**Kick-off: ducted micro FPV quadcopter, 100 mm class**

A purchasing body for fire services and technical colleges is tendering for a small quadcopter, flown indoors by live picture, to train crews and look into rooms. We expect to build 3,000 a year. It is a middle-priced product: cost counts, but so does repair.

**Size and mass**
- 100 mm between diagonally opposite rotor axes.
- Without its pack it fits a case pocket 160 wide, 150 long and 75 mm high, antenna and plug included.
- At most 100 g without the pack.

**Flight**
- Total thrust at least twice the take-off weight at 11.1 V.
- Five minutes' hover.
- Picture on 5.8 GHz at 25 mW, the licence-free limit, usable at 80 m in an open hall.
- Camera view adjustable by hand from level to 45° up.

**Abuse**
- Pilots lean on flat walls with up to half the craft's weight. The blades must stay clear.
- Acceptance test: 60 N upward on the frame under any rotor with the body held, and 60 N down on the body's top. No damage.
- Dry rooms, 0 to 35 °C.

**Must fit the buyer's stock**
- Soft three-cell lithium-polymer pack, 450 mAh, 38 g, XT30 plug, unplugged by fingers.
- Camera 19 mm wide, with an M2 thread in each side.
- Circuit boards on M2 holes, 20 mm square, with a 16 mm pattern also provided.
- Motors on four M2 screws on a 9 mm circle; propellers for a 1.5 mm shaft and two M2 screws 5 mm apart.

**Service**
- Propellers change in the field with one small key. Motor wires can be resoldered without dismantling the boards.

We have turning, milling, sheet-metal work, presses, plastics moulding, printing, panel routing and board assembly, with outside suppliers for castings, springs, heat treatment, grinding and coating.

The designer's answer:

**What the numbers ask of each rotor**

At the mass limit the craft takes off at 138 g, so each rotor must give at least 69 g. The frame's hard case is the 60 N push under one rotor, over 40 times the craft's weight. The guards' case is gentler: half the weight, about 0.6 N at the 127 g I expect, on one rim.

**Fitting four guarded rotors and a camera into 100 mm**

A square layout puts the rotors 70.7 mm apart. With guards of 29.4 mm radius, the front pair would leave only 6 mm each side of the centre line. The camera with its two side plates needs 11. Moving the camera ahead of the guards would make the craft longer and nose-heavy.

I spread the front rotors to 83 mm, which leaves 1.1 mm between guard lip and side plate. The rear pair stands at 72.5 mm and the rows are 63 mm apart, so the diagonal is √(77.75² + 63²) = 100 mm. Guards on the same side clear each other by 4.4 mm. A rear track of 83 would make the diagonal 104.

**A flat frame for the push**

A moulded body is the alternative, but polycarbonate has about a tenth of the stiffness of glass-epoxy. Carbon laminate would save about a sixth of the plates' mass and be stiffer, but it conducts, and the receiver's aerial runs inside the frame. I choose black woven glass-epoxy (FR4), drilled and routed, which needs no tool at 3,000 a year.

The arms are 8.5 mm wide and about 32 mm long from rotor axis to body. In 3 mm sheet the section modulus is 8.5 × 3²/6 = 12.75 mm³, so 60 N gives 151 MPa and about 1.6 mm of bend. In 2 mm sheet it would be 339 MPa, close to the laminate's strength of roughly 350. The bottom plate is therefore 3 mm. The 2 mm top plate stands 25 mm above it on three turned aluminium standoffs.

**Camera tilt**

The 1.5 mm side plates stand in slots in both frame plates. An M2 screw each side clamps them to the camera. At 40 N a screw, friction 0.15 and 2.5 mm radius, the pair hold 30 mN m; a 5.6 g camera needs under 1.

The pivot lies 14.1 mm above the bottom plate. The case meets the top plate at 10.5° down and the front standoffs at 53.5° up, where its rear edge still clears the bottom plate by 0.8 mm. A notch in the top plate lets the lens rise into it. A ball-end key reaches the screws under the front guards' bands.

**Rotor and motor**

The three-bladed propeller is 48.8 mm across. The motor is an outrunner with an 11 × 4 mm stator wound for 4,500 rpm/V. At 11.1 V and 2 A, 0.83 Ω of circuit leaves 9.4 V, or about 42,000 rpm. Torque is about 3.8 mN m, its rating, so the shaft gives 17 W. With 54 % of that as ideal lifting power, the disc gives 0.72 N, or 73 g. No gearing is needed.

A fresh pack pushes this to about 2.5 A and 4.8 mN m. That is above the rating but below the 7 mN m peak, and it lasts only while the pack is full. Whether the windings bear it that long isn't shown: their temperature has to be measured at full throttle before release, and the throttle capped on a full pack if they run too hot. The controller's transistors carry 12 A against 3.6 A at the peak.

Complete bought motors would be less work. I buy wound stators, magnets and 681X bearings, and turn the base, bell and shaft, which keeps the mounting circle and propeller hub on our own drawings. Both bearing seats are cut in one chucking, and so are the bell cap's spigot and shaft seat. The magnets sit in notches in the cap while the adhesive sets.

**Keeping walls off the blades**

One large moulding round all four rotors would need a big tool and be scrapped whole when cracked. Four equal guards need one smaller tool, used 12,000 times a year. Clear polycarbonate suits knocks.

Each guard is clamped between motor and arm, and its three spokes carry a band round the blade tips. The radial gap is 2.6 mm. A lean of 0.6 N at the lip, 20 mm above the spokes, bends 10 mm of one slotted spoke (4.6 × 1.5 mm of material) and so moves the band by about 0.65 mm at the blades' height. A hard bump of a few newtons can use up the gap. That stays open: the buyer has to be asked how hard pilots hit walls, and if it is that hard, the spokes must be thicker than 1.5 mm.

**Boards, heat and wires**

The speed controller, flight controller and video transmitter stack on the 20 mm pattern; the bottom plate also has the 16 mm one. Silicone grommets would damp the upper two boards but need 3.3 mm holes, and the buyer's boards have M2 ones. So four M2 × 8 screws clamp both boards to turned posts, with 3.5 mm nylon spacers between them. The screws pass 5.5 mm of boards and spacer and hold in 2.5 mm of thread. More vibration may reach the gyro this way, which has to be tested in flight. The motor pads sit on ears, 13.7 mm from the centre line and outside the upper boards' 12.75, so an iron reaches them.

Motor leads pass through a slot in each guard's inner spoke and run along the arm. The price is that changing a guard means unsoldering three wires. The battery leads are tied to the tail, so a pull on the plug doesn't reach the solder. The plug hangs behind the guards, where fingers reach it. The antenna rises through the top plate, and adhesive bonds its plug to the board.

The speed controller relies on moving air. I estimate 3.5 W of loss at rated current, too much for a board this small in still air, so it must not run loaded on the bench. That rule won't stop a jammed rotor from heating its motor and the controller until they burn someone, so the controller cuts the current to any rotor that gives no back-EMF for 0.2 s, and keeps it off until the pilot disarms. Before release that has to be proved with a blocked rotor.

**Balance and pack**

The camera puts the bare craft's centre of mass an estimated 6 mm ahead of the rotors' centre. I strap the pack underneath, 8 mm aft: (89 × 6 − 38 × 8)/127 leaves 1.8 mm. Two 3 mm rubber pads keep its soft cells off the 1.2 mm screw heads.

**Assembly and repair**

1. Build and balance the motors. Thread the strap and stick on the pads.
2. Lay each guard and motor on its arm and drive four screws from below.
3. Tape down the receiver. Fit the controller with its capacitor and battery leads, solder the motor leads and tie the battery leads.
4. Plug the flight controller in on its posts, stand a spacer over each hole, plug in the video transmitter and drive the four screws. Then add the camera between its side plates.
5. Fit the standoffs, pass the top plate over the antenna and screw it down. Set the tilt.
6. Test the motors unloaded, then fit the propellers.

Each propeller comes off with two M2 screws.

**Check against the brief**

- Rotor diagonal: met, 100 mm.
- Case pocket: met, 142 × 136 × 65 mm.
- Mass: met by estimate. I set a budget of 78 g without the pack; the pieces add up to about 89 g, over my budget but under 100.
- Thrust: 4 × 73 / 127 = 2.3 times take-off weight by calculation; to be tested.
- Hover: about 30 W from 4 Wh of usable energy gives 8 minutes; to be tested.
- Picture at 80 m: 25 mW module; range to be tested. The licence-free limit counts radiated power and the dipole adds about 2 dB, so the module's output must be set lower to suit.
- Camera tilt: met, 10.5° down to 53.5° up, by hand with about 3 N at the lens front.
- Leaning on walls: 0.65 mm of bend against 2.6 mm by estimate; to be tested, with hard bumps as the weak spot.
- 60 N under a rotor: 151 MPa. The arms lie 25° and 35° off the weave, where laminate is weaker, so this is to be tested.
- 60 N on the top: about 150 MPa beside the antenna window, and as much at the round hole toward the tail; to be tested as well.
- 0 to 35 °C: controller and winding temperatures in flight to be measured.
- Buyer's pack, camera, motors and propellers: met, on the stated patterns.
- Buyer's boards: met, on plain M2 holes in all three places. The gyro's vibration on this hard mounting is to be tested in flight.
- Unplugging and propeller change: met; the plug's body starts 3.5 mm behind the guards, and one 1.3 mm key fits all the propeller screws.
- Resoldering: met at the ears.
- Cost: not costed.

design.py (build123d, millimetres) builds the pieces and their assembly, and ends with product, the parts list, where each made piece names the folder of its shop programs. Its other words: bodies: what moves as one, the first standing still; joins: how the copies of a body hold; joints: a tree, each at 0 in the pose drawn; holds_by: the pair that keeps a setting, or hand, or load; flexible: thin and springy; stops: copies that meet at the end of a range; cables: drawn only; order: each copy with the way it comes from, and how far; show: about six seconds of the product at work; in_place: wound, tied or threaded where it sits; yearly: how many are made in a year; spec: the ratings, loads, sizes and flows of such a product; drives: what moves each axis; tools: tool points with their payload; balances: it walks, flies, swims or balances. Part 1 of 2:

FILE: design.py
"""Ducted 100 mm micro FPV quadcopter. The nose points to -y."""

from math import cos, hypot, pi, radians, sin, tan

from build123d import *


ON_BASE = (Align.CENTER, Align.CENTER, Align.MIN)
SIDES = (-1, 1)

# Screws
M2, M2_PITCH, M2_CORE, M2_CLEAR = 2, 0.4, 1.6, 2.2
HEAD_D, HEAD_H = 3.5, 1.2
SHORT_SCREW, FRAME_SCREW, BOARD_SCREW, STACK_SCREW = 4, 7, 8, 10

# Frame
BOTTOM_T, TOP_T, SIDE_T, STANDOFF_L = 3, 2, 1.5, 25
PAD_T = 3  # keeps the pack's soft cells off the screw heads
DECK = PAD_T + BOTTOM_T
CEILING = DECK + STANDOFF_L
ROOF = CEILING + TOP_T
FRONT_X, REAR_X, MOTOR_Y = 41.5, 36.25, 31.5
FRONT_SWEEP, REAR_SWEEP = 25, 35
ARM_W, ARM_L, MOTOR_PAD_D, RELIEF_D, MOTOR_PCD = 8.5, 38, 14, 5, 9  # 11-series motor mount
# Each motor's x, y and the heading from it along its arm: front right, front left, rear left, rear right
ARMS = [(-FRONT_X, -MOTOR_Y, FRONT_SWEEP), (FRONT_X, -MOTOR_Y, 180 - FRONT_SWEEP),
        (REAR_X, MOTOR_Y, 180 + REAR_SWEEP), (-REAR_X, MOTOR_Y, -REAR_SWEEP)]
NOSE_X, NOSE_Y, LOBE_R = 9.25, -47, 2.6
NOSE_HALF, WAIST_HALF = 12.3, 12.75
CHEEK = [(NOSE_HALF, -43.5), (NOSE_X + LOBE_R, NOSE_Y)]
POSTS = [(-NOSE_X, NOSE_Y), (NOSE_X, NOSE_Y), (0, MOTOR_Y)]
STANDOFF_D, STANDOFF_WAIST, STANDOFF_END, STANDOFF_STEP, STANDOFF_THREAD = 3.5, 3.1, 5, 0.4, 6
SCALLOP_R, SCALLOP_Y = 7.5, -42.7
NOSE_WINDOW, NOSE_WINDOW_Y, STACK_WINDOW = (13, 9, 2.5), -33.5, (22, 8.5)  # lightening holes under the camera and the stack
STACK_PITCH, SMALL_STACK_PITCH = 20, 16
STACK = [(i * STACK_PITCH / 2, j * STACK_PITCH / 2) for i in SIDES for j in SIDES]
STRAP_W, STRAP_T, STRAP_X = 10, 0.7, 9.5
PAD_W, PAD_BAR, PAD_L, PAD_TONGUE, PAD_R, PAD_Y = 26, 4, 14.5, (8, 6), 1.5, 12.3  # a T, from the stack screws to the tail screw
PACK_Y = 8  # the pack is strapped aft of the middle and so balances the camera
CAMERA_W = 19
SIDE_X = (CAMERA_W + SIDE_T) / 2
TAB_L, TAB_END_PLAY, TAB_YS, TAB_LEAD, RELIEF_R = 4, 0.2, (-30, -41.4), 0.4, 0.55
TAB_PLAY = 0.4  # takes the scatter of two sheets and of the camera between them
SIDE_FRONT, SIDE_REAR = -44.6, -26.5

# Top plate
TAIL_HALF, TAIL_ROOT, SHOULDER_Y, NECK_Y = 10, 4.8, 2.4, -23
NOTCH_HALF, NOTCH_Y = 6.3, -32.4
WINDOW_W, WINDOW_L, WINDOW_Y = 14.8, 11, -15.7
LONG_SLOT_L, LONG_SLOT_W, LONG_SLOT_X, LONG_SLOT_Y = 24.5, 1.8, 10, -9.7
HEXAGON_AF, CHEVRON_Y, CHEVRON_L, CHEVRON_W = 8.4, 7.8, 4.4, 1.1
SMALL_HOLE_D, SMALL_HOLE_PITCH = 1.8, 13
ROUND_HOLE_D, ROUND_HOLE_Y = 7, 16.6
TIE_SLOT_L, TIE_SLOT_W, TIE_PITCH = 3.2, 1.3, (4.8, 12.4)

# Guard; heights from the underside of its seat
SEAT_T, SEAT_R, KNEE_R = 1.5, 7.3, 12
GUARD_H, FOOT_WALL, GUARD_DRAFT = 21.6, 1.25, 1.5
BORE_DRAFT = 3  # the mould's halves shut on each other along the bore, in the windows; the wall thins toward the lip
FOOT_R, FOOT_Z, FLARE_Z, LIP_R, LIP_W = 27.9, 7, 18.2, 29.4, 0.9
STEP_Z, BAND_Z, STEP_HALF, BAND_HALF = 10.4, 14.3, 17, 15.4
SPOKES, SPOKE_W, SPOKE_SLOT_W, SPOKE_SLOT = 3, 8.8, 4.2, (8.2, 22.5)
GUSSET_T, GUSSET_FROM, GUSSET_Z = 1, 17, 11.2

# 1104 motor; heights from the underside of its base
MOTOR_Z = DECK + SEAT_T
BELL_D, MOTOR_H = 14, 12.5
BASE_T, BASE_LUG, BASE_FILLET = 2.5, 4, 1.6
TUBE_D, TUBE_H, TUBE_BORE, LEDGE_D = 5, 9.7, 3.3, 5.8
SHAFT_D, BEARING_D, BEARING_W = 1.5, 4, 2  # bearing 681X
INNER_RING_D, BALL_CIRCLE, BALL_D = 2.3, 2.7, 0.7
SHAFT_LOW, SHAFT_TOP, SHAFT_PLAY = -1.4, 16.6, 0.01
COLLAR_D, COLLAR_T, END_FLOAT = 2.8, 0.3, 0.1  # the cap is pressed home on the collar; collar and groove set the end float
WASHER_D, WASHER_T, CLIP_D, CLIP_T, GROOVE_D = 2.3, 0.3, 2.9, 0.3, 1.2  # DIN 6799 size 1.2
GROOVE_W = 0.5  # the narrowest blade, where the standard has 0.34; the lower flank holds the clip
STATOR_D, STATOR_H, STATOR_Z, TEETH, TOOTH_W, YOKE_D, SHOE_T = 11, 4, 4.6, 9, 1, 6.2, 0.5
MAGNETS, MAGNET_T, MAGNET_W, NOTCH_W, FINGER_H = 12, 0.8, 2.4, 2.5, 0.8  # each magnet sits in a notch of the cap
RING_BORE, RING_Z, RING_H = 13, 3.8, 5.6
PRESS, RING_PRESS, BEARING_PRESS, PLUG_PRESS, GLUE = 0.015, 0.02, 0.01, 0.04, 0.02
COLLAR_Z, GROOVE_Z = TUBE_H + WASHER_T, -WASHER_T - CLIP_T - END_FLOAT
CAP_Z, CAP_FLOOR, CAP_MOUTH = RING_Z + RING_H, COLLAR_Z + COLLAR_T, STATOR_Z + STATOR_H - FINGER_H
CAP_BORE, SEAT_TOP = 2, MOTOR_H - 0.1
CAP_OUTSIDE = [(BELL_D / 2, CAP_Z + 0.5), (6.3, CAP_Z + 0.8), (4.3, MOTOR_H)]  # radius, height
SPIGOT_BORE, CAP_FLOOR_D, LEAD_IN = 12, 10.4, 0.15
VENTS, VENT_IN, VENT_OUT, VENT_SPOKE, VENT_R = 6, 4, 5.9, 1.3, 0.8

# Propeller, with the two-screw hub of 11-series motors
HUB_D, HUB_H, PROP_PITCH, PROP_HOLE_D = 9.2, 5, 5, M2_CLEAR
PROP_BORE = SHAFT_D - 2 * SHAFT_PLAY  # a light push fit on the shaft
BLADES, BLADE_PITCH, BLADE_RISE, CAMBER = 3, 28, 3.7, 0.04  # the hub's height limits the rise at the root
EDGE_T = 0.4
# radius, trailing edge y, leading edge y, trailing edge z, thickness
BLADE = [(3.4, -2.6, 2.4, 0.5, 1.2), (7.5, -4, 3.5, 0.5, 1.2), (12, -4.8, 4.2, 0.5, 1.2), (16.5, -5, 4.2, 0.6, 1.2),
         (20.8, -4.7, 3.1, 0.7, 1.15), (23, -4.5, 1.4, 0.7, 1.05), (24, -4.4, -1.2, 0.7, 0.85)]
# The aerofoil's control points between its edges: share of the chord, of the camber and of the thickness
FOIL = [(0.15, 1.2, 1.35), (0.5, 1.3, 0.8), (0.9, 1.1, 1.3), (1, 0, 0.8)]
ROTOR_ANGLES = (-89, -18, -124, 63)

# Stack: speed controller, flight controller, video transmitter
ESC_W, BOARD_W, BOARD_L, BOARD_R, ESC_T, BOARD_T = 27, 25.5, 27, 2, 1.2, 1
LOW_SPACER, SPACER_AF = 3, 4
POST_L, POST_D = 7.25, 3.8
HIGH_SPACER, HIGH_SPACER_D = 3.5, 4
ESC_Z = DECK + LOW_SPACER
ESC_TOP = ESC_Z + ESC_T
FC_Z = ESC_TOP + POST_L
FC_TOP = FC_Z + BOARD_T
VTX_Z = FC_TOP + HIGH_SPACER
VTX_TOP = VTX_Z + BOARD_T
EAR_X, EAR_L, EAR_R = 15, 18, 0.7  # the motors' solder pads stand out from under the upper boards, where an iron reaches them
PHASE_X, PHASE_YS, PHASE_HOLE = 13.7, (1.25, 3.75, 6.25), 0.7
BATTERY_X, BATTERY_Y, BATTERY_HOLE = 5.3, 11, 1.8
CAN_D, CAN_L, CAN_PITCH, CAN_PAD_Y, CAN_HOLE, CAN_X, CAN_Y, CAN_RISE = 8, 11.5, 3.5, -12, 0.9, -5, -14.3, 1.4
PIN_PITCH, PIN_W, HEADER_W, HEADER_Y = 1.27, 0.4, 3, 10
# pins in a row, socket height, header body height, pin length
LOW_HEADER, HIGH_HEADER = (4, 4.4, 2.5, 3), (3, 2.2, 1, 1.8)
SH_W, SH_L, SH_H, SH_MOUTH, SH_X, SH_Y = 5, 4.25, 2.9, (3.6, 1.8, 3), 3.5, -12.9  # JST SH, three ways
RF_SIZE, RF_AT = (11, 12, 1.8), (5.8, -1.1)
UFL_AT, UFL_D, UFL_H = (-5.5, -9.5), 2, 1.25  # U.FL socket
RECEIVER_SIZE, RECEIVER_AT = (10, 15, 3), (4.3, -21.5)

# Supply
VOLTS, MOTOR_AMPS, MOTOR_PEAK_AMPS = 11.1, 2, 3.6
XT30_SIZE, XT30_PITCH, XT30_CUPS, CUP_D, XT30_Y = (10.2, 10.6, 5.2), 5, 2.5, 2.3, 75  # it hangs free behind the tail, where fingers reach it
LEAD_D, SHRINK_WALL, SHRINK_L = 2.2, 0.3, 6
LEAD_X = (STANDOFF_D + LEAD_D) / 2  # the battery leads pass either side of the rear standoff
TIE_W, TIE_T, TIE_HEAD = 2.5, 0.8, (4, 4, 3)
TIE_Y = MOTOR_Y - (STANDOFF_D + TIE_W) / 2
PHASE_D, PHASE_SLEEVE_L, PHASE_SLEEVE_AT, PHASE_SLEEVE_DIP = 0.9, 4, (6.4, SEAT_T + 1.9), 18

# Camera; its z is the lens axis, from the pivot
PIVOT_Y, PIVOT_Z, TILT = -40.5, DECK + 14.1, 25
TILT_MIN, TILT_MAX = -10.5, 53.5  # where the case meets the top plate, and the front standoffs
CASE_REAR, CASE_SHOULDER, CASE_FRONT, CASE_NOSE_D, LUG_D, LUG_THREAD = -8.5, -4.5, 4.8, 13.2, 5, 3.5
LOCK_D, LOCK_H, LENS_D, LENS_FRONT, LENS_REAR, LENS_THREAD = 13.4, 1.8, 12, 10.6, -3, 8
SCOOP_D, SCOOP_PITCH = 5.4, 16
SENSOR_T, CAMERA_SOCKET_AT = 1.2, (5.8, 6)

# Antenna
COAX_D, COAX_RISE, COAX_RUN, COAX_BEND, COAX_UP = 1.3, 1.8, 5.6, 4, 13.5
ANTENNA_RAKE, ANTENNA_LEAN = 25.5, 14
SLEEVE = [(1.45, 0), (1.45, 4), (2.35, 4.6), (2.35, 13.4), (1.35, 15), (1.35, 25.7)]  # radius, height
GLUE_BEAD = (3.9, 5.9, 3.2)


def tab_slots():
    """The four slots for the side plates' tabs; their corners are relieved lengthwise, which spares the web beside them."""
    w, l = SIDE_T + TAB_PLAY, TAB_L + TAB_END_PLAY
    with BuildSketch(mode=Mode.PRIVATE) as slots:
        with Locations([(side * SIDE_X, y) for side in SIDES for y in TAB_YS]):
            Rectangle(w, l)
            with GridLocations(0, l, 1, 2):
                SlotOverall(w, 2 * RELIEF_R)
    return slots.sketch


def both_sides(half):
    """An outline from the points of its +x half, listed from the tail to the nose."""
    return [(-x, y) for x, y in half] + half[::-1]


def tail_tangent(lean):
    """Where an edge that leans by so many degrees leaves the tail's lobe."""
    return LOBE_R * cos(radians(lean)), MOTOR_Y + LOBE_R * sin(radians(lean))


def make_bottom_plate():
    with BuildPart() as plate:
        with BuildSketch() as outline:
            Polygon(*both_sides([tail_tangent(17), (8.4, 13), (WAIST_HALF, 13), (WAIST_HALF, -17), (NOSE_HALF, -17), *CHEEK]), align=None)
            with Locations(POSTS):
                Circle(LOBE_R)
            with Locations([Location((x, y, 0), heading) for x, y, heading in ARMS]):
                Circle(MOTOR_PAD_D / 2)
                Rectangle(ARM_L, ARM_W, align=(Align.MIN, Align.CENTER))
            fillet([v for v in outline.vertices() if abs(v.X) > 25 and abs(v.X) < (FRONT_X if v.Y < 0 else REAR_X) - 3], 3)
            fillet([v for v in outline.vertices() if abs(v.X) < 14 and abs(v.Y) < 25], 5)
            with Locations((0, SCALLOP_Y - SCALLOP_R)):
                Circle(SCALLOP_R, mode=Mode.SUBTRACT)
            fillet([v for v in outline.vertices() if abs(v.X) < NOSE_X - 1 and v.Y < SCALLOP_Y - 1], 1.5)
        extrude(amount=BOTTOM_T)
        with BuildSketch():
            with Locations([Location((x, y, 0), heading) for x, y, heading in ARMS]):
                Circle(RELIEF_D / 2)
                with PolarLocations(MOTOR_PCD / 2, 4, 45):
                    Circle(M2_CLEAR / 2)
            with Locations(POSTS + STACK):
                Circle(M2_CLEAR / 2)
            with GridLocations(SMALL_STACK_PITCH, SMALL_STACK_PITCH, 2, 2):
                Circle(M2_CLEAR / 2)
            with GridLocations(2 * STRAP_X, 0, 2, 1):
                SlotOverall(STRAP_W + 2, LONG_SLOT_W, rotation=90)
            SlotOverall(*STACK_WINDOW, rotation=90)
            with Locations((0, NOSE_WINDOW_Y)):
                RectangleRounded(*NOSE_WINDOW)
            add(tab_slots())
        extrude(amount=BOTTOM_T, mode=Mode.SUBTRACT)
    return plate.part


def make_top_plate():
    with BuildPart() as plate:
        with BuildSketch() as outline:
            Polygon(*both_sides([tail_tangent(15), (TAIL_HALF, TAIL_ROOT), (WAIST_HALF, SHOULDER_Y), (WAIST_HALF, NECK_Y), (NOSE_HALF, NECK_Y - 2), *CHEEK]), align=None)
            Polygon(*both_sides([(NOTCH_HALF, NOTCH_Y), (NOSE_X - LOBE_R, NOSE_Y), (NOSE_X - LOBE_R, NOSE_Y - 1)]), align=None, mode=Mode.SUBTRACT)
            fillet([v for v in outline.vertices() if NOSE_Y + 1 < v.Y < MOTOR_Y - 1], 2)
            with Locations(POSTS):
                Circle(LOBE_R)
        extrude(amount=TOP_T)
        with BuildSketch() as openings:
            RegularPolygon(HEXAGON_AF / 2, 6, major_radius=False, rotation=30)
            fillet(openings.vertices(), 0.8)
            with Locations((0, WINDOW_Y)):
                RectangleRounded(WINDOW_W, WINDOW_L, 1)
            with Locations((-LONG_SLOT_X, LONG_SLOT_Y), (LONG_SLOT_X, LONG_SLOT_Y)):
                SlotOverall(LONG_SLOT_L, LONG_SLOT_W, rotation=90)
            with PolarLocations(CHEVRON_Y, 2, 90):
                for side in SIDES:
                    with Locations(Rot(0, 0, side * 120) * Pos(CHEVRON_L / 2, 0)):
                        SlotCenterToCenter(CHEVRON_L, CHEVRON_W)
            with GridLocations(SMALL_HOLE_PITCH, SMALL_HOLE_PITCH, 2, 2):
                Circle(SMALL_HOLE_D / 2)
            with Locations((0, ROUND_HOLE_Y)):
                Circle(ROUND_HOLE_D / 2)
                with GridLocations(*TIE_PITCH, 2, 2):
                    SlotOverall(TIE_SLOT_L, TIE_SLOT_W, rotation=90)
            with Locations(POSTS):
                Circle(M2_CLEAR / 2)
            add(tab_slots())
        extrude(amount=TOP_T, mode=Mode.SUBTRACT)
    return plate.part


def make_side_plate():
    """Flat: x runs toward the tail, y up from the bottom plate."""
    pivot = (PIVOT_Y, PIVOT_Z - DECK)
    with BuildPart() as plate:
        with BuildSketch() as outline:
            with BuildLine():
                Polyline((SIDE_REAR, STANDOFF_L - 5), (SIDE_REAR, STANDOFF_L), (SIDE_FRONT, STANDOFF_L), (SIDE_FRONT, 0), (SIDE_REAR, 0), (SIDE_REAR, 2.5))
                SagittaArc((SIDE_REAR, 2.5), (SIDE_REAR, STANDOFF_L - 5), 3)
            make_face()
            with Locations([(y, -BOTTOM_T + 0.2) for y in TAB_YS]):
                Rectangle(TAB_L, BOTTOM_T, align=(Align.CENTER, Align.MIN))
            with Locations([(y, STANDOFF_L) for y in TAB_YS]):
                Rectangle(TAB_L, TOP_T, align=(Align.CENTER, Align.MIN))
            chamfer([v for v in outline.vertices() if not -1 < v.Y < STANDOFF_L + 1], TAB_LEAD)
            with Locations([(y + side * (TAB_L / 2 + RELIEF_R), z) for y in TAB_YS for side in SIDES for z in (0, STANDOFF_L) if y + side * 3 > SIDE_FRONT + 1]):
                Circle(RELIEF_R, mode=Mode.SUBTRACT)
            with Locations([(TAB_YS[1] - TAB_L / 2 - RELIEF_R, z) for z in (0, STANDOFF_L)]):
                Rectangle(2 * RELIEF_R + 0.4, 2 * RELIEF_R, align=(Align.MAX, Align.CENTER), mode=Mode.SUBTRACT)
                Circle(RELIEF_R, mode=Mode.SUBTRACT)
            with Locations(pivot):
                Circle(M2_CLEAR / 2, mode=Mode.SUBTRACT)
                with Locations((5.4, 4.6)):
                    SlotCenterToCenter(2.6, 2.2, rotation=-45, mode=Mode.SUBTRACT)
                for side in SIDES:
                    with Locations((SIDE_FRONT - PIVOT_Y, side * 5.5)):
                        SlotCenterToCenter(1.6, 1.2, rotation=-side * 25, mode=Mode.SUBTRACT)
        extrude(amount=SIDE_T)
    return plate.part


def make_standoff():
    end, waist = STANDOFF_D / 2, STANDOFF_WAIST / 2
    half = [(0, 0), (end - LEAD_IN, 0), (end, LEAD_IN), (end, STANDOFF_END), (waist, STANDOFF_END + STANDOFF_STEP)]
    with BuildPart() as standoff:
        with BuildSketch(Plane.XZ):
            Polygon(*half, *[(r, STANDOFF_L - z) for r, z in half[::-1]], align=None)
        revolve()
        with Locations(Plane.XY.offset(STANDOFF_L), Plane.YX):
            Hole(M2 / 2, STANDOFF_THREAD)
            Hole(M2_CORE / 2, STANDOFF_THREAD + 2 * M2_PITCH)
    return standoff.part


def guard_inside():
    """The bowl's inner face, from the axis out to the lip."""
    lean = tan(radians(BORE_DRAFT))
    corner = (FOOT_R - FOOT_WALL, FOOT_Z + 1.1)
    with BuildLine(mode=Mode.PRIVATE) as line:
        wall = FilletPolyline((0, SEAT_T), (KNEE_R, SEAT_T), corner, (corner[0] + (FLARE_Z - corner[1]) * lean, FLARE_Z), radius=(6, 0.6))
        TangentArc(wall @ 1, (LIP_R - LIP_W, GUARD_H), tangent=wall % 1)
    return line.edges()


def spoke_gussets():
    """A rib on each edge of a spoke, which sweeps up into the band."""
    wall, slope = FOOT_R - FOOT_WALL + 0.45, FOOT_Z / (FOOT_R - KNEE_R)
    toe = (GUSSET_FROM, SEAT_T / 2 + slope * (GUSSET_FROM - KNEE_R))
    with BuildPart(mode=Mode.PRIVATE) as gussets:
        for side in SIDES:
            with BuildSketch(Plane.XZ.offset(side * (SPOKE_W - GUSSET_T) / 2)):
                with BuildLine():
                    Polyline(toe, (wall, FOOT_Z + 0.5), (wall, GUSSET_Z))
                    SagittaArc((wall, GUSSET_Z), toe, 0.4)
                make_face()
            extrude(amount=GUSSET_T / 2, both=True)
    return gussets.part


def make_guard():
    lean = tan(radians(GUARD_DRAFT))
    with BuildPart() as guard:
        with BuildSketch(Plane.XZ):
            with BuildLine():
                add(guard_inside())
                FilletPolyline((0, 0), (KNEE_R + 0.4, 0), (FOOT_R, FOOT_Z), radius=7.5)
                wall = Line((FOOT_R, FOOT_Z), (FOOT_R + (FLARE_Z - FOOT_Z) * lean, FLARE_Z))
                TangentArc(wall @ 1, (LIP_R, GUARD_H), tangent=wall % 1)
                Line((LIP_R, GUARD_H), (LIP_R - LIP_W, GUARD_H))
                Line((0, 0), (0, SEAT_T))
            make_face()
        revolve()
        with BuildSketch() as windows:
            Circle(LIP_R + 2)
            Circle(SEAT_R, mode=Mode.SUBTRACT)
            with PolarLocations(0, SPOKES):
                Rectangle(LIP_R + 3, SPOKE_W, align=(Align.MIN, Align.CENTER), mode=Mode.SUBTRACT)
            fillet([v for v in windows.vertices() if Vector(v).length < KNEE_R], 1.5)
            with PolarLocations(sum(SPOKE_SLOT) / 2, SPOKES):
                SlotOverall(SPOKE_SLOT[1] - SPOKE_SLOT[0], SPOKE_SLOT_W)
            Circle(RELIEF_D / 2)
            with PolarLocations(MOTOR_PCD / 2, 4, 45):
                Circle(M2_CLEAR / 2)
        extrude(amount=STEP_Z, mode=Mode.SUBTRACT)
        for k in range(SPOKES):
            with BuildSketch(Plane.YZ.rotated((0, 0, (k + 0.5) * 360 / SPOKES))) as arch:
                Polygon(*both_sides([(BAND_HALF, BAND_Z), (STEP_HALF, STEP_Z), (STEP_HALF + 2, STEP_Z), (STEP_HALF + 2, STEP_Z - 1)]), align=None)
                fillet([v for v in arch.vertices() if abs(v.X) < STEP_HALF + 1], 1.8)
            extrude(amount=LIP_R + 2, mode=Mode.SUBTRACT)
        with PolarLocations(0, SPOKES):
            add(spoke_gussets())
    return guard.part


def blade_line(row, hand, side):
    """Control points from the trailing edge to the nose: of a section's back (side 1), camber line (0) or face (-1)."""
    radius, y0, y1, z0, thickness = row
    width = y1 - y0
    rise = min(width * BLADE_PITCH / (2 * pi * radius), BLADE_RISE)
    chord = hypot(width, rise)
    points = [(0, 0, EDGE_T / thickness), *FOIL, (1, 0, 0)]
    return [(hand * (y0 + along * width), z0 + along * rise + (arch * CAMBER * chord + side * swell * thickness / 2) * chord / width) for along, arch, swell in points]


def make_propeller(hand):
    """hand: 1 turns anticlockwise seen from above, -1 clockwise."""
    with BuildPart(mode=Mode.PRIVATE) as blade:
        for row in BLADE:
            face, back = (blade_line(row, hand, side) for side in SIDES)
            with BuildSketch(Plane.YZ.offset(row[0])):
                with BuildLine():
                    Bezier(*back)
                    Bezier(*face[::-1])
                    Line(face[0], back[0])
                make_face()
        loft()
    with BuildPart() as propeller:
        Cone(HUB_D / 2, HUB_D / 2 - 0.06, HUB_H, align=ON_BASE)
        with PolarLocations(0, BLADES):
            add(blade.part)
        Hole(PROP_BORE / 2)
        Cone(PROP_BORE / 2 + LEAD_IN, PROP_BORE / 2, 2 * LEAD_IN, align=ON_BASE, mode=Mode.SUBTRACT)
        with PolarLocations(PROP_PITCH / 2, 2):
            Hole(PROP_HOLE_D / 2)
        with PolarLocations(PROP_PITCH / 2 + 0.1, 2, 90):
            Cone(0.95, 0.88, HUB_H - 1.2, align=ON_BASE, mode=Mode.SUBTRACT)  # coring
    return propeller.part


def make_propeller_ccw():
    return make_propeller(1)


def make_propeller_cw():
    return make_propeller(-1)


def make_motor_base():
    tube, seat = TUBE_D / 2 - GLUE, (BEARING_D - BEARING_PRESS) / 2
    with BuildPart() as base:
        with BuildSketch() as cross:
            for turn in (45, -45):
                SlotCenterToCenter(MOTOR_PCD, BASE_LUG, rotation=turn)
            fillet([v for v in cross.vertices() if Vector(v).length < MOTOR_PCD / 2], BASE_FILLET)
        extrude(amount=BASE_T)
        with BuildSketch(Plane.XZ):
            Polygon((0, BASE_T), (LEDGE_D / 2, BASE_T), (LEDGE_D / 2, STATOR_Z), (tube, STATOR_Z), (tube, TUBE_H - 0.1), (tube - 0.1, TUBE_H), (0, TUBE_H), align=None)
        revolve()
        with Locations(Plane.XY.offset(TUBE_H), Plane.YX):
            CounterBoreHole(TUBE_BORE / 2, seat, BEARING_W)
        chamfer([e for e in base.edges().filter_by(GeomType.CIRCLE) if e.is_closed and abs(e.radius - seat) < 0.01 and not 1 < e.arc_center.Z < TUBE_H - 1], 0.1)
        with PolarLocations(MOTOR_PCD / 2, 4, 45):
            Hole(M2 / 2)
    return base.part


def bell_vents():
    with BuildSketch(mode=Mode.PRIVATE) as vents:
        Circle(VENT_OUT)
        Circle(VENT_IN, mode=Mode.SUBTRACT)
        with PolarLocations(0, VENTS, 180 / VENTS):
            Rectangle(BELL_D, VENT_SPOKE, align=(Align.MIN, Align.CENTER), mode=Mode.SUBTRACT)
        fillet(vents.vertices(), VENT_R)
    return vents.sketch


def make_bell_cap():
    spigot, bore = (RING_BORE + RING_PRESS) / 2, CAP_BORE / 2
    with BuildPart() as cap:
        with BuildSketch(Plane.XZ):
            Polygon((bore, CAP_FLOOR + LEAD_IN), (bore + LEAD_IN, CAP_FLOOR), (CAP_FLOOR_D / 2, CAP_FLOOR), (SPIGOT_BORE / 2, CAP_FLOOR - 0.8), (SPIGOT_BORE / 2, CAP_MOUTH),
                    (spigot - LEAD_IN, CAP_MOUTH), (spigot, CAP_MOUTH + LEAD_IN), (spigot, CAP_Z), (BELL_D / 2, CAP_Z), *CAP_OUTSIDE, (bore, MOTOR_H), align=None)
        revolve()
        with BuildSketch(Plane.XY.offset(CAP_MOUTH)):
            add(bell_vents())
        extrude(amount=MOTOR_H, mode=Mode.SUBTRACT)
        with BuildSketch(Plane.XY.offset(CAP_MOUTH)), PolarLocations(spigot, MAGNETS):
            Rectangle(NOTCH_W, NOTCH_W)
        extrude(amount=FINGER_H, mode=Mode.SUBTRACT)
        with Locations((0, 0, MOTOR_H)), PolarLocations(PROP_PITCH / 2, 2):
            Hole(M2 / 2)
    return cap.part


def make_rotor_ring():
    with BuildPart() as ring:
        with BuildSketch(Plane.XY.offset(RING_Z)):
            Circle(BELL_D / 2)
            Circle(RING_BORE / 2, mode=Mode.SUBTRACT)
        extrude(amount=RING_H)
    return ring.part


def make_shaft():
    journal, seat = (SHAFT_D - SHAFT_PLAY) / 2, (CAP_BORE + PRESS) / 2
    with BuildPart() as shaft:
        with BuildSketch(Plane.XZ) as section:
            for radius, low, high in ((journal, SHAFT_LOW, SHAFT_TOP), (COLLAR_D / 2, COLLAR_Z, CAP_FLOOR), (seat, CAP_FLOOR, SEAT_TOP)):
                with Locations((0, low)):
                    Rectangle(radius, high - low, align=Align.MIN)
            chamfer([v for v in section.vertices() if v.X > 0.1 and not SHAFT_LOW + 1 < v.Y < SHAFT_TOP - 1 or v.X > SHAFT_D / 2 and v.Y > CAP_FLOOR + 1], LEAD_IN)
            with Locations((GROOVE_D / 2, GROOVE_Z)):
                Rectangle(journal, GROOVE_W, align=Align.MIN, mode=Mode.SUBTRACT)
        revolve()
    return shaft.part


def make_magnet():
    with BuildPart() as magnet:
        with BuildSketch(Plane.XY.offset(STATOR_Z)):
            Circle(RING_BORE / 2 - GLUE)
            Circle(RING_BORE / 2 - GLUE - MAGNET_T, mode=Mode.SUBTRACT)
            Rectangle(RING_BORE, MAGNET_W, align=(Align.MIN, Align.CENTER), mode=Mode.INTERSECT)
        extrude(amount=STATOR_H)
    return magnet.part


def make_stator_core():
    with BuildPart() as core:
        with BuildSketch(Plane.XY.offset(STATOR_Z)):
            Circle(STATOR_D / 2)
            Circle(STATOR_D / 2 - SHOE_T, mode=Mode.SUBTRACT)
            with PolarLocations(STATOR_D / 2, TEETH, 180 / TEETH):
                Rectangle(2, 0.8, mode=Mode.SUBTRACT)
            with PolarLocations(0, TEETH):
                Rectangle(STATOR_D / 2 - SHOE_T / 2, TOOTH_W, align=(Align.MIN, Align.CENTER))
            Circle(YOKE_D / 2)
            Circle(TUBE_D / 2, mode=Mode.SUBTRACT)
        extrude(amount=STATOR_H)
    return core.part


def make_winding():
    """Nine coils, joined underneath by their crossovers and the star point."""
    middle = STATOR_Z + STATOR_H / 2
    with BuildPart(mode=Mode.PRIVATE) as coil:
        for r, wide, over in ((YOKE_D / 2 + 0.1, 2.1, 0.7), (STATOR_D / 2 - SHOE_T - 0.3, 2.9, 0.9)):
            with BuildSketch(Plane.YZ.offset(r)), Locations((0, middle)):
                RectangleRounded(wide, STATOR_H + 2 * over, 0.9)
        loft()
        with Locations((0, 0, middle)):
            Box(STATOR_D, TOOTH_W, STATOR_H, mode=Mode.SUBTRACT)
    with BuildPart() as winding:
        with PolarLocations(0, TEETH):
            add(coil.part)
        with BuildSketch(Plane.XY.offset(STATOR_Z - 0.95)):
            Circle(YOKE_D / 2 + 0.7)
            Circle(YOKE_D / 2 + 0.2, mode=Mode.SUBTRACT)
        extrude(amount=0.5)
    return winding.part


def tube(outside, bore, length):
    with BuildPart() as part:
        Cylinder(outside / 2, length, align=ON_BASE)
        Hole(bore / 2)
    return part.part


def make_bearing_outer():
    """With its two shields."""
    with BuildPart() as ring:
        Cylinder(BEARING_D / 2, BEARING_W, align=ON_BASE)
        Hole(INNER_RING_D / 2 + 0.05)
        with Locations((0, 0, BEARING_W / 2)):
            Torus(BALL_CIRCLE / 2, BALL_D / 2 + 0.02, mode=Mode.SUBTRACT)
    return ring.part


def make_bearing_inner():
    # The balls and their cage are one band on the inner ring
    with BuildPart() as ring:
        Cylinder(INNER_RING_D / 2, BEARING_W, align=ON_BASE)
        with Locations((0, 0, BEARING_W / 2)):
            Torus(BALL_CIRCLE / 2, BALL_D / 2)
        Hole(SHAFT_D / 2)
    return ring.part


def make_shaft_washer():
    return tube(WASHER_D, SHAFT_D + 0.05, WASHER_T)


def make_shaft_clip():
    with BuildPart() as clip:
        with BuildSketch():
            Circle(CLIP_D / 2)
            Circle(GROOVE_D / 2, mode=Mode.SUBTRACT)
            Polygon((0, -0.5), (0.4, -0.5), (CLIP_D, -1.4), (CLIP_D, 1.4), (0.4, 0.5), (0, 0.5), align=None, mode=Mode.SUBTRACT)
        extrude(amount=CLIP_T)
    return clip.part


def make_phase_sleeve():
    """Shrunk over a motor's three leads, which run along x."""
    with BuildPart() as sleeve:
        with BuildSketch(Plane.YZ):
            SlotCenterToCenter(2 * PHASE_D, PHASE_D + 2 * SHRINK_WALL)
            SlotCenterToCenter(2 * PHASE_D, PHASE_D, mode=Mode.SUBTRACT)
        extrude(amount=PHASE_SLEEVE_L)
    return sleeve.part


def make_button_screw(length):
    with BuildPart() as screw:
        with BuildSketch(Plane.XZ):
            with BuildLine():
                Polyline((1, HEAD_H), (0, HEAD_H), (0, -length), (M2 / 2 - 0.25, -length), (M2 / 2, 0.25 - length), (M2 / 2, 0), (HEAD_D / 2, 0), (HEAD_D / 2, 0.3))
                RadiusArc((HEAD_D / 2, 0.3), (1, HEAD_H), -1.6)
            make_face()
        revolve()
        with BuildSketch(Plane.XY.offset(HEAD_H)):
            RegularPolygon(1.3 / 2, 6, major_radius=False)
        extrude(amount=-0.9, mode=Mode.SUBTRACT)
    return screw.part


def make_lower_spacer():
    with BuildPart() as spacer:
        with BuildSketch():
            RegularPolygon(SPACER_AF / 2, 6, major_radius=False)
        extrude(amount=LOW_SPACER)
        Hole(M2 / 2)
    return spacer.part


def make_stack_post():
    with BuildPart() as post:
        Cylinder(POST_D / 2, POST_L, align=ON_BASE)
        chamfer(post.edges().filter_by(GeomType.CIRCLE), LEAD_IN)
        Hole(M2 / 2)
    return post.part


def make_upper_spacer():
    return tube(HIGH_SPACER_D, M2_CLEAR, HIGH_SPACER)


def make_speed_controller():
    with BuildPart() as board:
        with BuildSketch() as outline:
            RectangleRounded(ESC_W, BOARD_L, BOARD_R)
            Rectangle(2 * EAR_X, EAR_L)
            fillet([v for v in outline.vertices() if abs(abs(v.Y) - EAR_L / 2) < 0.01], EAR_R)
        extrude(amount=ESC_T)
        for places, d in ((STACK, M2_CLEAR), ([(i * PHASE_X, j * y) for i in SIDES for j in SIDES for y in PHASE_YS], PHASE_HOLE),
                          ([(i * BATTERY_X, BATTERY_Y) for i in SIDES], BATTERY_HOLE), ([(CAN_X + i * CAN_PITCH / 2, CAN_PAD_Y) for i in SIDES], CAN_HOLE)):
            with Locations(places):
                Hole(d / 2)
    return board.part


def upper_board():
    """A bare board with M2 holes on the 20 x 20 flight-stack pattern."""
    with BuildPart() as board:
        with BuildSketch():
            RectangleRounded(BOARD_W, BOARD_L, BOARD_R)
        extrude(amount=BOARD_T)
        with Locations(STACK):
            Hole(M2_CLEAR / 2)
    return board.part


def make_flight_controller():
    return upper_board()


def make_video_transmitter():
    return upper_board()


def make_pin_socket(pins, height, _, pin_length):
    with BuildPart() as socket:
        Box(HEADER_W, pins * PIN_PITCH + 0.4, height, align=ON_BASE)
        with BuildSketch(Plane.XY.offset(height)), GridLocations(PIN_PITCH, PIN_PITCH, 2, pins):
            Rectangle(PIN_W + 0.1, PIN_W + 0.1)
        extrude(amount=-pin_length, mode=Mode.SUBTRACT)
    return socket.part


def make_pin_header(pins, _, height, pin_length):
    """It hangs under its board, from z = 0 down."""
    with BuildPart() as header:
        with BuildSketch():
            Rectangle(HEADER_W, pins * PIN_PITCH)
        extrude(amount=-height)
        with BuildSketch(), GridLocations(PIN_PITCH, PIN_PITCH, 2, pins):
            Rectangle(PIN_W, PIN_W)
        extrude(amount=-height - pin_length)
    return header.part


def make_sh_socket():
    """The mouth lies at z = 0 and looks along +z; an off-centre rib keys the plug."""
    with BuildPart() as socket:
        Box(SH_W, SH_H, SH_L, align=(Align.CENTER, Align.CENTER, Align.MAX))
        with BuildSketch():
            add(sh_nose(0))
        extrude(amount=-SH_MOUTH[2], mode=Mode.SUBTRACT)
    return socket.part


def sh_nose(over):
    with BuildSketch(mode=Mode.PRIVATE) as nose:
        Rectangle(SH_MOUTH[0] + over, SH_MOUTH[1] + over)
        with Locations((0, 0.5)):
            Rectangle(SH_MOUTH[0] + 0.6, 0.5)
    return nose.sketch


def make_sh_plug():
    with BuildPart() as plug:
        Box(SH_W - 0.6, SH_H - 0.3, 1.6, align=ON_BASE)
        with BuildSketch():
            add(sh_nose(PLUG_PRESS))
        extrude(amount=-SH_MOUTH[2])
    return plug.part


def make_rf_module():
    with BuildPart() as module:
        Box(*RF_SIZE, align=ON_BASE)
        fillet(module.edges().group_by(Axis.Z)[-1] + module.edges().filter_by(Axis.Z), 0.25)
    return module.part


def make_antenna_socket():
    with BuildPart() as socket:
        Box(2.6, 2.6, 0.35, align=ON_BASE)
        Cylinder(UFL_D / 2, UFL_H, align=ON_BASE)
    return socket.part


def antenna_plane():
    """The plane in which the coax bends, seen from the socket: x runs toward the nose."""
    lean = radians(ANTENNA_LEAN)
    return Plane((0, 0, COAX_RISE), x_dir=(0, -1, 0), z_dir=(-cos(lean), 0, sin(lean)))


def coax_path():
    with BuildLine(antenna_plane(), mode=Mode.PRIVATE) as path:
        run = Line((0, 0), (COAX_RUN, 0))
        bend = JernArc(run @ 1, run % 1, COAX_BEND, 90 + ANTENNA_RAKE)
        Line(bend @ 1, bend @ 1 + (bend % 1) * COAX_UP)
    return path.wire()


def make_antenna_lead():
    path = coax_path()
    with BuildPart() as lead:
        with BuildSketch(Plane(path @ 0, z_dir=path % 0)):
            Circle(COAX_D / 2)
        sweep(path=path)
        with Locations((0, 0, 0.35)):
            Cylinder(UFL_D / 2 + 0.3, 2.3, align=ON_BASE)  # U.FL plug
        Cylinder(UFL_D / 2, UFL_H, align=ON_BASE, mode=Mode.SUBTRACT)
    return lead.part


def make_antenna_sleeve():
    with BuildPart() as sleeve:
        with BuildSketch(Plane.XZ) as section:
            Polygon((0, 0), *SLEEVE, (0, SLEEVE[-1][1]), align=None)
            fillet([v for v in section.vertices() if 1 < v.Y < SLEEVE[-1][1] - 1], 0.6)
        revolve()
        with Locations((0, 0, SLEEVE[-1][1])):
            Hole(SLEEVE[-1][0] - SHRINK_WALL, 2)  # the open end of the shrink tube
    return sleeve.part


def make_antenna_glue():
    """A bead over the plug and the coax, out to the board's edge: a knock bends the coax and does not lever the plug off."""
    with BuildPart() as bead:
        with BuildSketch(), Locations((0, (GLUE_BEAD[0] - GLUE_BEAD[1]) / 2)):
            SlotOverall(GLUE_BEAD[1], GLUE_BEAD[0], rotation=90)
        extrude(amount=GLUE_BEAD[2])
        fillet(bead.edges().group_by(Axis.Z)[-1], 1)
        add([make_antenna_lead(), make_antenna_socket()], mode=Mode.SUBTRACT)
    return bead.part


def make_capacitor():
    """It lies ahead of the speed controller; z = 0 is that board's upper face."""
    with BuildPart() as capacitor:
        with BuildSketch(Plane.XZ.offset(-CAN_Y)), Locations((0, CAN_RISE)):
            Circle(CAN_D / 2)
        extrude(amount=CAN_L)
        fillet(capacitor.edges().filter_by(GeomType.CIRCLE), 0.5)
        for side in SIDES:
            x = side * CAN_PITCH / 2
            with BuildLine() as lead:
                FilletPolyline((x, CAN_PAD_Y, -ESC_T - 0.3), (x, CAN_PAD_Y, CAN_RISE), (x, CAN_Y - 0.5, CAN_RISE), radius=1.2)
            with BuildSketch(Plane.XY.offset(-ESC_T - 0.3)), Locations((x, CAN_PAD_Y)):
                Circle(0.35)
            sweep(path=lead.wire())
    return capacitor.part


def make_capacitor_glue():
    """A bed between the bottom plate and the can, in the capacitor's coordinates."""
    with BuildPart() as bed:
        with BuildSketch(Plane.XY.offset(DECK - ESC_TOP)), Locations((0, CAN_Y - CAN_L / 2)):
            RectangleRounded(CAN_D - 2, CAN_L - 3, 2)
        extrude(amount=CAN_D / 3)
        add(make_capacitor(), mode=Mode.SUBTRACT)
    return bed.part


def make_battery_plug():
    """XT30 with pins: the flat side (-x) is plus, the side with the two bevels minus. The lower edge of its mouth is the origin, and it opens to +y."""
    w, l, h = XT30_SIZE
    with BuildPart() as plug:
        for inset, depth, mode in ((0, l, Mode.ADD), (0.6, 6.5, Mode.SUBTRACT)):
            with BuildSketch(Plane.XZ) as section, Locations((0, h / 2)):
                Rectangle(w - 2 * inset, h - 2 * inset)
                chamfer(section.vertices().group_by(Axis.X)[-1], 1.4 - inset / 2)
            extrude(amount=depth, mode=mode)
        with BuildSketch(Plane.XZ.offset(1)), Locations((0, h / 2)), GridLocations(XT30_PITCH, 0, 2, 1):
            Circle(1)
        extrude(amount=l - 1)
        with BuildSketch(Plane.XZ.offset(l)), Locations((0, h / 2)), GridLocations(XT30_PITCH, 0, 2, 1):
            Circle(CUP_D / 2)
        extrude(amount=XT30_CUPS)
    return plug.part


def make_cup_sleeve():
    return tube(CUP_D + 2 * SHRINK_WALL, CUP_D - PLUG_PRESS, SHRINK_L)


def make_cable_tie():
    """Round the tail and the two battery leads on it; a pull on the plug draws it against the rear standoff. z = 0 is the plate's underside."""
    w, h = 2 * LEAD_X + LEAD_D + 0.15, BOTTOM_T + LEAD_D
    with BuildPart() as tie:
        with BuildSketch(Plane.XZ) as band, Locations((0, h / 2)):
            RectangleRounded(w + 2 * TIE_T, h + 2 * TIE_T, TIE_T + 0.4)
            Rectangle(w, h, mode=Mode.SUBTRACT)
            fillet([v for v in band.vertices() if abs(v.Y - h) < 0.01 and abs(v.X) < w / 2 + 0.1], LEAD_D / 2)
        extrude(amount=TIE_W / 2, both=True)
        with Locations((0, TIE_W / 2, h)):
            Box(*TIE_HEAD, align=(Align.CENTER, Align.MAX, Align.MIN))
    return tie.part


def make_receiver():
    with BuildPart() as receiver:
        Box(*RECEIVER_SIZE, align=ON_BASE)
        fillet(receiver.edges().filter_by(Axis.Y), 1)
    return receiver.part


def pad_outline():
    return both_sides([(PAD_TONGUE[1] / 2, PAD_L), (PAD_TONGUE[0] / 2, PAD_BAR), (PAD_W / 2, PAD_BAR), (PAD_W / 2, 0)])


def make_battery_pad():
    with BuildPart() as pad:
        with BuildSketch() as outline:
            Polygon(*pad_outline(), align=None)
            fillet(outline.vertices(), PAD_R)
        extrude(amount=PAD_T)
    return pad.part


def make_battery_strap():
    # Drawn shut round the bottom plate, without the spare length that goes round the pack
    with BuildPart() as strap:
        with BuildSketch(Plane.XZ), Locations((0, BOTTOM_T / 2)):
            RectangleRounded(2 * STRAP_X + STRAP_T, BOTTOM_T + 2 * STRAP_T, 1.2)
            RectangleRounded(2 * STRAP_X - STRAP_T, BOTTOM_T, 0.5, mode=Mode.SUBTRACT)
        extrude(amount=STRAP_W / 2, both=True)
    return strap.part


def make_camera_case():
    with BuildPart() as case:
        with BuildSketch(Plane.XY.offset(CASE_SHOULDER)):
            RectangleRounded(CAMERA_W, CAMERA_W, 5)
        with BuildSketch():
            RectangleRounded(CASE_NOSE_D + 2.6, CASE_NOSE_D + 2.6, 6.5)
        with BuildSketch(Plane.XY.offset(CASE_FRONT)):
            RectangleRounded(CASE_NOSE_D, CASE_NOSE_D, CASE_NOSE_D / 2 - 0.1)
        loft()
        with BuildSketch(Plane.XY.offset(CASE_SHOULDER)), GridLocations(SCOOP_PITCH, SCOOP_PITCH, 2, 2):
            Circle(SCOOP_D / 2)
        extrude(amount=CASE_FRONT - CASE_SHOULDER, mode=Mode.SUBTRACT)
        with BuildSketch(Plane.XY.offset(CASE_SHOULDER)):
            RectangleRounded(CAMERA_W, CAMERA_W, 1.5)
        extrude(amount=CASE_REAR - CASE_SHOULDER)
        with BuildSketch(Plane.YZ):
            Circle(LUG_D / 2)
            Polygon((-LUG_D / 2, 0), (-LUG_D / 2 - 1, CASE_SHOULDER), (LUG_D / 2 + 1, CASE_SHOULDER), (LUG_D / 2, 0), align=None)
        extrude(amount=CAMERA_W / 2, both=True)
        with BuildSketch(Plane.XY.offset(CASE_REAR)):
            RectangleRounded(CAMERA_W - 2.4, CAMERA_W - 2.4, 1)
        extrude(amount=CASE_SHOULDER - CASE_REAR - 1.2, mode=Mode.SUBTRACT)
        Hole(LENS_THREAD / 2)
        with Locations(Plane.YZ.offset(CAMERA_W / 2), Plane.ZY.offset(CAMERA_W / 2)):
            Hole(M2 / 2, LUG_THREAD)
    return case.part


def make_camera_lens():
    shoulder = CASE_FRONT + LOCK_H
    with BuildPart() as lens:
        with BuildSketch(Plane.XZ):
            with BuildLine():
                Polyline((0, LENS_FRONT - 0.5), (0, LENS_REAR), (LENS_THREAD / 2, LENS_REAR), (LENS_THREAD / 2, shoulder), (LENS_D / 2, shoulder), (LENS_D / 2, LENS_FRONT - 0.4),
                         (LENS_D / 2 - 0.4, LENS_FRONT), (5.1, LENS_FRONT), (4.8, LENS_FRONT - 0.6), (2.6, LENS_FRONT - 0.6), (2.1, LENS_FRONT - 1.1))
                RadiusArc((2.1, LENS_FRONT - 1.1), (0, LENS_FRONT - 0.5), -4.2)
            make_face()
        revolve()
    return lens.part


def make_lock_ring():
    with BuildPart() as ring:
        with BuildSketch(Plane.XY.offset(CASE_FRONT)):
            Circle(LOCK_D / 2)
            Circle(LENS_THREAD / 2, mode=Mode.SUBTRACT)
            with PolarLocations(LOCK_D / 2, 48):
                Rectangle(0.4, 0.4, rotation=45, mode=Mode.SUBTRACT)
        extrude(amount=LOCK_H)
    return ring.part


def make_camera_board():
    with BuildPart() as board:
        with BuildSketch(Plane.XY.offset(CASE_REAR)):
            RectangleRounded(CAMERA_W - 0.6, CAMERA_W - 0.6, 1.5)
        extrude(amount=-SENSOR_T)
        with Locations((0, 0, CASE_REAR)):
            Box(10, 10, 1.5, align=ON_BASE)  # image sensor
    return board.part

# Places
UNDER = Rot(180, 0, 0)
SEATS = [Location((x, y, DECK), heading) for x, y, heading in ARMS]
MOTORS = [seat * Pos(0, 0, SEAT_T) for seat in SEATS]
ROTORS = [Location((x, y, MOTOR_Z), angle) for (x, y, _), angle in zip(ARMS, ROTOR_ANGLES)]
CAMERA = Pos(0, PIVOT_Y, PIVOT_Z) * Rot(90 - TILT, 0, 0)
ANTENNA = Pos(*UFL_AT, VTX_TOP)
BATTERY_PLUG = Pos(0, XT30_Y, 0)
CUPS = [BATTERY_PLUG * Pos(side * XT30_PITCH / 2, -XT30_SIZE[1], XT30_SIZE[2] / 2) * Rot(90, 0, 0) for side in SIDES]
CAPACITOR = Pos(CAN_X, 0, ESC_TOP)
PHASE_SLEEVES = [seat * Pos(PHASE_SLEEVE_AT[0], 0, PHASE_SLEEVE_AT[1]) * Rot(0, PHASE_SLEEVE_DIP, 0) for seat in SEATS]
# Socket mouths: receiver and camera on the flight controller, then the camera's own
MOUTHS = [*[Pos(side * SH_X, SH_Y, FC_TOP + SH_H / 2) * Rot(90, 0, 0) for side in SIDES],
          CAMERA * Pos(*CAMERA_SOCKET_AT, CASE_REAR - SENSOR_T - SH_L) * UNDER]

if __name__ == "__main__":
    side_plate, standoff, guard, battery_pad = make_side_plate(), make_standoff(), make_guard(), make_battery_pad()
    base, core, winding, outer, inner = make_motor_base(), make_stator_core(), make_winding(), make_bearing_outer(), make_bearing_inner()
    cap, ring, magnet, shaft, washer, clip = make_bell_cap(), make_rotor_ring(), make_magnet(), make_shaft(), make_shaft_washer(), make_shaft_clip()
    ccw, cw = make_propeller_ccw(), make_propeller_cw()
    short_screw, screw, board_screw, long_screw = (make_button_screw(length) for length in (SHORT_SCREW, FRAME_SCREW, BOARD_SCREW, STACK_SCREW))
    post, low_spacer, high_spacer = make_stack_post(), make_lower_spacer(), make_upper_spacer()
    phase_sleeve, cup_sleeve = make_phase_sleeve(), make_cup_sleeve()
    sh_socket, sh_plug, coax = make_sh_socket(), make_sh_plug(), coax_path()
    bearing_seats = (Pos(0, 0, 0), Pos(0, 0, TUBE_H - BEARING_W))
    assembly = Compound(children=[
        Pos(0, 0, PAD_T) * make_bottom_plate(),  # Bottom plate-1
        Pos(0, 0, CEILING) * make_top_plate(),  # Top plate-1
        *[Plane.YZ.location * Pos(0, DECK, side * SIDE_X - SIDE_T / 2) * side_plate for side in SIDES],  # Side plate
        *[Pos(*at, DECK) * standoff for at in POSTS],  # Standoff
        *[place * screw for level in (Pos(0, 0, PAD_T) * UNDER, Pos(0, 0, ROOF)) for place in [Pos(*at) * level for at in POSTS]],  # Frame screw
        *[place * battery_pad for place in (Pos(0, -PAD_Y, 0) * Rot(0, 0, 180), Pos(0, PAD_Y, 0))],  # Battery pad
        Pos(0, 0, PAD_T) * make_battery_strap(),  # Battery strap-1
        *[seat * guard for seat in SEATS],  # Guard
        *[motor * base for motor in MOTORS],  # Motor base
        *[seat * hole * Pos(0, 0, -BOTTOM_T) * UNDER * screw for seat in SEATS for hole in PolarLocations(MOTOR_PCD / 2, 4, 45)],  # Motor screw
        *[motor * core for motor in MOTORS],  # Stator core
        *[motor * winding for motor in MOTORS],  # Stator winding
        *[place * phase_sleeve for place in PHASE_SLEEVES],  # Motor lead sleeve
        *[motor * level * outer for motor in MOTORS for level in bearing_seats],  # Bearing outer ring
        *[rotor * level * inner for rotor in ROTORS for level in bearing_seats],  # Bearing inner ring
        *[rotor * shaft for rotor in ROTORS],  # Motor shaft
        *[rotor * Pos(0, 0, z) * washer for rotor in ROTORS for z in (-WASHER_T, TUBE_H)],  # Shaft washer
        *[rotor * Pos(0, 0, -WASHER_T - CLIP_T) * clip for rotor in ROTORS],  # Shaft clip
        *[rotor * cap for rotor in ROTORS],  # Bell cap
        *[rotor * ring for rotor in ROTORS],  # Rotor ring
        *[rotor * pole * magnet for rotor in ROTORS for pole in PolarLocations(0, MAGNETS)],  # Magnet
        *[rotor * Pos(0, 0, MOTOR_H) * ccw for rotor in ROTORS[0::2]],  # Propeller CCW
        *[rotor * Pos(0, 0, MOTOR_H) * cw for rotor in ROTORS[1::2]],  # Propeller CW
        *[rotor * Pos(side * PROP_PITCH / 2, 0, MOTOR_H + HUB_H) * screw for rotor in ROTORS for side in SIDES],  # Propeller screw
        *[Pos(*at, PAD_T) * UNDER * long_screw for at in STACK],  # Lower stack screw
        *[Pos(*at, DECK) * low_spacer for at in STACK],  # Lower spacer
        Pos(0, 0, ESC_Z) * make_speed_controller(),  # Speed controller-1
        *[Pos(*at, ESC_TOP) * post for at in STACK],  # Stack post
        *[Pos(*at, FC_TOP) * high_spacer for at in STACK],  # Upper spacer
        Pos(0, 0, FC_Z) * make_flight_controller(),  # Flight controller-1
        Pos(0, 0, VTX_Z) * make_video_transmitter(),  # Video transmitter-1
        *[Pos(*at, VTX_TOP) * board_screw for at in STACK],  # Upper stack screw
        Pos(0, HEADER_Y, ESC_TOP) * make_pin_socket(*LOW_HEADER),  # Drive socket-1
        Pos(0, HEADER_Y, FC_Z) * make_pin_header(*LOW_HEADER),  # Drive header-1
        Pos(0, HEADER_Y, FC_TOP) * make_pin_socket(*HIGH_HEADER),  # Video socket-1
        Pos(0, HEADER_Y, VTX_Z) * make_pin_header(*HIGH_HEADER),  # Video header-1
        *[mouth * sh_socket for mouth in MOUTHS[:2]],  # Signal socket
        *[mouth * sh_plug for mouth in MOUTHS],  # Signal plug
        Pos(*RF_AT, VTX_TOP) * make_rf_module(),  # RF module-1
        ANTENNA * make_antenna_socket(),  # Antenna socket-1
        ANTENNA * make_antenna_lead(),  # Antenna lead-1
        ANTENNA * Plane(coax @ 1, z_dir=coax % 1).location * make_antenna_sleeve(),  # Antenna sleeve-1
        ANTENNA * make_antenna_glue(),  # Antenna glue-1
        CAPACITOR * make_capacitor(),  # Capacitor-1
        CAPACITOR * make_capacitor_glue(),  # Capacitor glue-1
        BATTERY_PLUG * make_battery_plug(),  # Battery plug-1
        *[cup * cup_sleeve for cup in CUPS],  # Battery lead sleeve
        Pos(0, TIE_Y, PAD_T) * make_cable_tie(),  # Cable tie-1
        Pos(*RECEIVER_AT, DECK) * make_receiver(),  # Receiver-1
        CAMERA * make_camera_case(),  # Camera case-1
        CAMERA * make_camera_lens(),  # Camera lens-1
        CAMERA * make_lock_ring(),  # Camera lock ring-1
        CAMERA * make_camera_board(),  # Camera board-1
        MOUTHS[2] * sh_socket,  # Camera socket-1
        *[Pos(side * (SIDE_X + SIDE_T / 2), PIVOT_Y, PIVOT_Z) * Rot(0, side * 90, 0) * short_screw for side in SIDES],  # Camera screw
    ])


def copies(name, count, first=1):
    return [f"{name}-{n}" for n in range(first, first + count)]


def of_motor(name, k, each=1):
    """The copies of a piece that belong to motor k (0 to 3)."""
    return copies(name, each, k * each + 1)


def point(place, *at):
    return [round(v, 2) for v in (place * Pos(*at)).position]


def way(place, *along):
    return [round(v, 4) for v in (place * Pos(*along)).position - place.position]


def m2(start, end, male=False):
    return {"male": male, "d": M2, "pitch": M2_PITCH, "from": start, "to": end}


def lens_thread(start, end, male=False):
    return {"male": male, "d": LENS_THREAD, "pitch": 0.5, "from": [0, 0, start], "to": [0, 0, end]}


def button_head(length):
    return {"bought": f"button head socket screw M2x{length} with locking patch", "material": "steel", "finish": "blackened steel", "threads": [m2([0, 0, 0], [0, 0, -length], True)]}


def put(names, side=(0, 0, 1), travel=30):
    return {"put": [names] if isinstance(names, str) else list(names), "from": list(side), "travel": travel}


UP, DOWN = (0, 0, 1), (0, 0, -1)
NAMES = ["front right", "front left", "rear left", "rear right"]
PROPELLERS = ["Propeller CCW-1", "Propeller CW-1", "Propeller CCW-2", "Propeller CW-2"]
CAMERA_PARTS = ["Camera case-1", "Camera lens-1", "Camera lock ring-1", "Camera board-1", "Camera socket-1"]
ANTENNA_PARTS = ["Antenna lead-1", "Antenna sleeve-1"]


def rotor_parts(k):
    return [*of_motor("Bell cap", k), *of_motor("Rotor ring", k), *of_motor("Motor shaft", k), *of_motor("Magnet", k, MAGNETS), *of_motor("Shaft washer", k, 2),
            *of_motor("Shaft clip", k), *of_motor("Bearing inner ring", k, 2), PROPELLERS[k], *of_motor("Propeller screw", k, 2)]


def motor_joins(k):
    n = k + 1
    return [[f"Stator core-{n}", f"Motor base-{n}", "glue"], [f"Shaft clip-{n}", f"Motor shaft-{n}", "snap"],
            *[[f"Rotor ring-{n}", f"Bell cap-{n}", kind] for kind in ("press", "glue")],  # a tighter press alone would stretch the thin ring
            # Shaft and bearings go in with retaining compound as well
            [f"Motor shaft-{n}", f"Bell cap-{n}", "press"], *[[bearing, f"Motor base-{n}", "press"] for bearing in of_motor("Bearing outer ring", k, 2)],
            *[[magnet, f"Rotor ring-{n}", "glue"] for magnet in of_motor("Magnet", k, MAGNETS)], [PROPELLERS[k], f"Motor shaft-{n}", "press"]]


def motor_steps(k):
    n = k + 1
    outer, inner, washers = (of_motor(name, k, 2) for name in ("Bearing outer ring", "Bearing inner ring", "Shaft washer"))
    # The finished bell is spun, and trimmed with a dab of epoxy putty between two magnets
    bell = [{"put": [f"Bell cap-{n}"]}, put(f"Motor shaft-{n}", DOWN, 10), put(f"Rotor ring-{n}", DOWN, 15), put(of_motor("Magnet", k, MAGNETS), DOWN, 15), put(washers[1], DOWN, 15)]
    motor = [{"put": [f"Motor base-{n}"]}, put([outer[0], inner[0]], DOWN, 5), put([outer[1], inner[1]], UP, 5), put([f"Stator core-{n}", f"Stator winding-{n}"], UP, 10),
             put(f"@bell {n}", UP, 15), put(washers[0], DOWN, 5), put(f"Shaft clip-{n}", way(ROTORS[k], -1, 0, 0), 10)]
    return [{"group": f"bell {n}", "steps": bell}, {"group": f"motor {n}", "steps": motor},
            put(f"Guard-{n}"), put(f"@motor {n}"), put(of_motor("Motor screw", k, 4), DOWN, 10), {"put": [f"Motor lead sleeve-{n}"], "in_place": "threaded"}]


def phase_lead(k, n):
    """Lead n (0 to 2) of motor k: out between two lugs, through its sleeve and the spoke's slot, along the arm, and round to its pad."""
    x, y, _ = ARMS[k]
    i, j, seat, sleeve = (1 if x > 0 else -1), (1 if y > 0 else -1), SEATS[k], PHASE_SLEEVES[k]
    across, along = i * j * (n - 1) * PHASE_D, way(seat, 1, 0, 0)
    pad_y = j * PHASE_YS[2 - n]
    swing = i * (EAR_X + 3 + n)
    return [["frame", point(seat, 4.3, across, SEAT_T + 3.2), way(seat, 1, 0, -0.8)],
            *[["frame", point(sleeve, at, across, 0), way(sleeve, 1, 0, 0)] for at in (0, PHASE_SLEEVE_L)],
            ["frame", point(seat, 16, across, 0.5), along],
            ["frame", point(seat, 20 if j > 0 else 22.5, across, 0.5), along],
            ["frame", [swing, pad_y + j * 4.5, DECK + 3], [0, -j, 0.5]],
            ["frame", [i * PHASE_X, pad_y, ESC_TOP + 0.55], [-i, 0, 0]]]


def battery_lead(side):
    """Soldered through the speed controller, down to the tail, under the tie, past the standoff and out to the plug's cup."""
    cup, aft = CUPS[side > 0], [0, 1, 0]
    return [*[["frame", [side * BATTERY_X, y, ESC_TOP + LEAD_D / 2], aft] for y in (BATTERY_Y, ESC_W / 2)],
            *[["frame", [side * LEAD_X, y, DECK + LEAD_D / 2], aft] for y in (TIE_Y - TIE_W / 2, MOTOR_Y + LOBE_R)],
            *[["frame", point(cup, 0, 0, at), aft] for at in (SHRINK_L, XT30_CUPS)]]


def camera_lead(n):
    """It hangs in a loop over the receiver, as slack for the whole tilt."""
    x = CAMERA_SOCKET_AT[0] + n
    return [["camera", point(MOUTHS[2], n, 0, 1.6), way(MOUTHS[2], 0, 0, 1)],
            ["frame", [x, -21.5, FC_TOP - 4.6], [0, 1, -1]], ["frame", [x, -19.5, FC_TOP - 5.6], [0, 1, 0]], ["frame", [x - 0.7, -17, FC_TOP - 1.4], [-0.5, 0, 1]],
            ["frame", point(MOUTHS[1], n, 0, 1.6), [0, 1, 0]]]


def receiver_lead(n):
    """Over the capacitor and down to the receiver."""
    x, y = RECEIVER_AT[0] - 2.7 + n, RECEIVER_AT[1] - 2
    return [["frame", point(MOUTHS[0], n, 0, 1.6), [0, -1, 0]], ["frame", [x - 0.8, y + 1.5, FC_TOP - 1.5], [0.5, -0.6, -1]],
            ["frame", [x, y, DECK + RECEIVER_SIZE[2]], [0, 0, -1]]]


LAMINATE = {"material": "FR4", "finish": "#2a2a2a plastic"}
CLEAR = {"material": "PC", "finish": "clear"}
RED = {"material": "aluminium 6061-T6", "finish": "#c4141c anodised aluminium"}
BOARD = {"material": "FR4", "finish": "#1c3a78 plastic"}
STATOR = f"wound brushless motor stator 1104, 9 teeth, 4500 rpm/V, {VOLTS} V {MOTOR_AMPS} A ({MOTOR_PEAK_AMPS} A peak)"
GLUE_BOUGHT = {"bought": "flexible electronics adhesive, a bead", "finish": "black rubber"}
BEARING = "shielded ball bearing 681XZZ 1.5x4x2"
CAMERA_UNIT = "micro FPV camera 19 x 19, 2.1 mm lens, 5 V 0.6 W"
DIPOLE = "5.8 GHz sleeve dipole antenna with coax and U.FL plug"
WIRE_COLOURS = {-1: "red rubber", 0: "black rubber", 1: "yellow rubber"}

product = {
    "name": "Ducted 100 mm micro FPV quadcopter",
    "yearly": 3000,
    "balances": True,
    "pieces": {
        "Bottom plate": {"folder": "bottom_plate", **LAMINATE},
        "Top plate": {"folder": "top_plate", **LAMINATE},
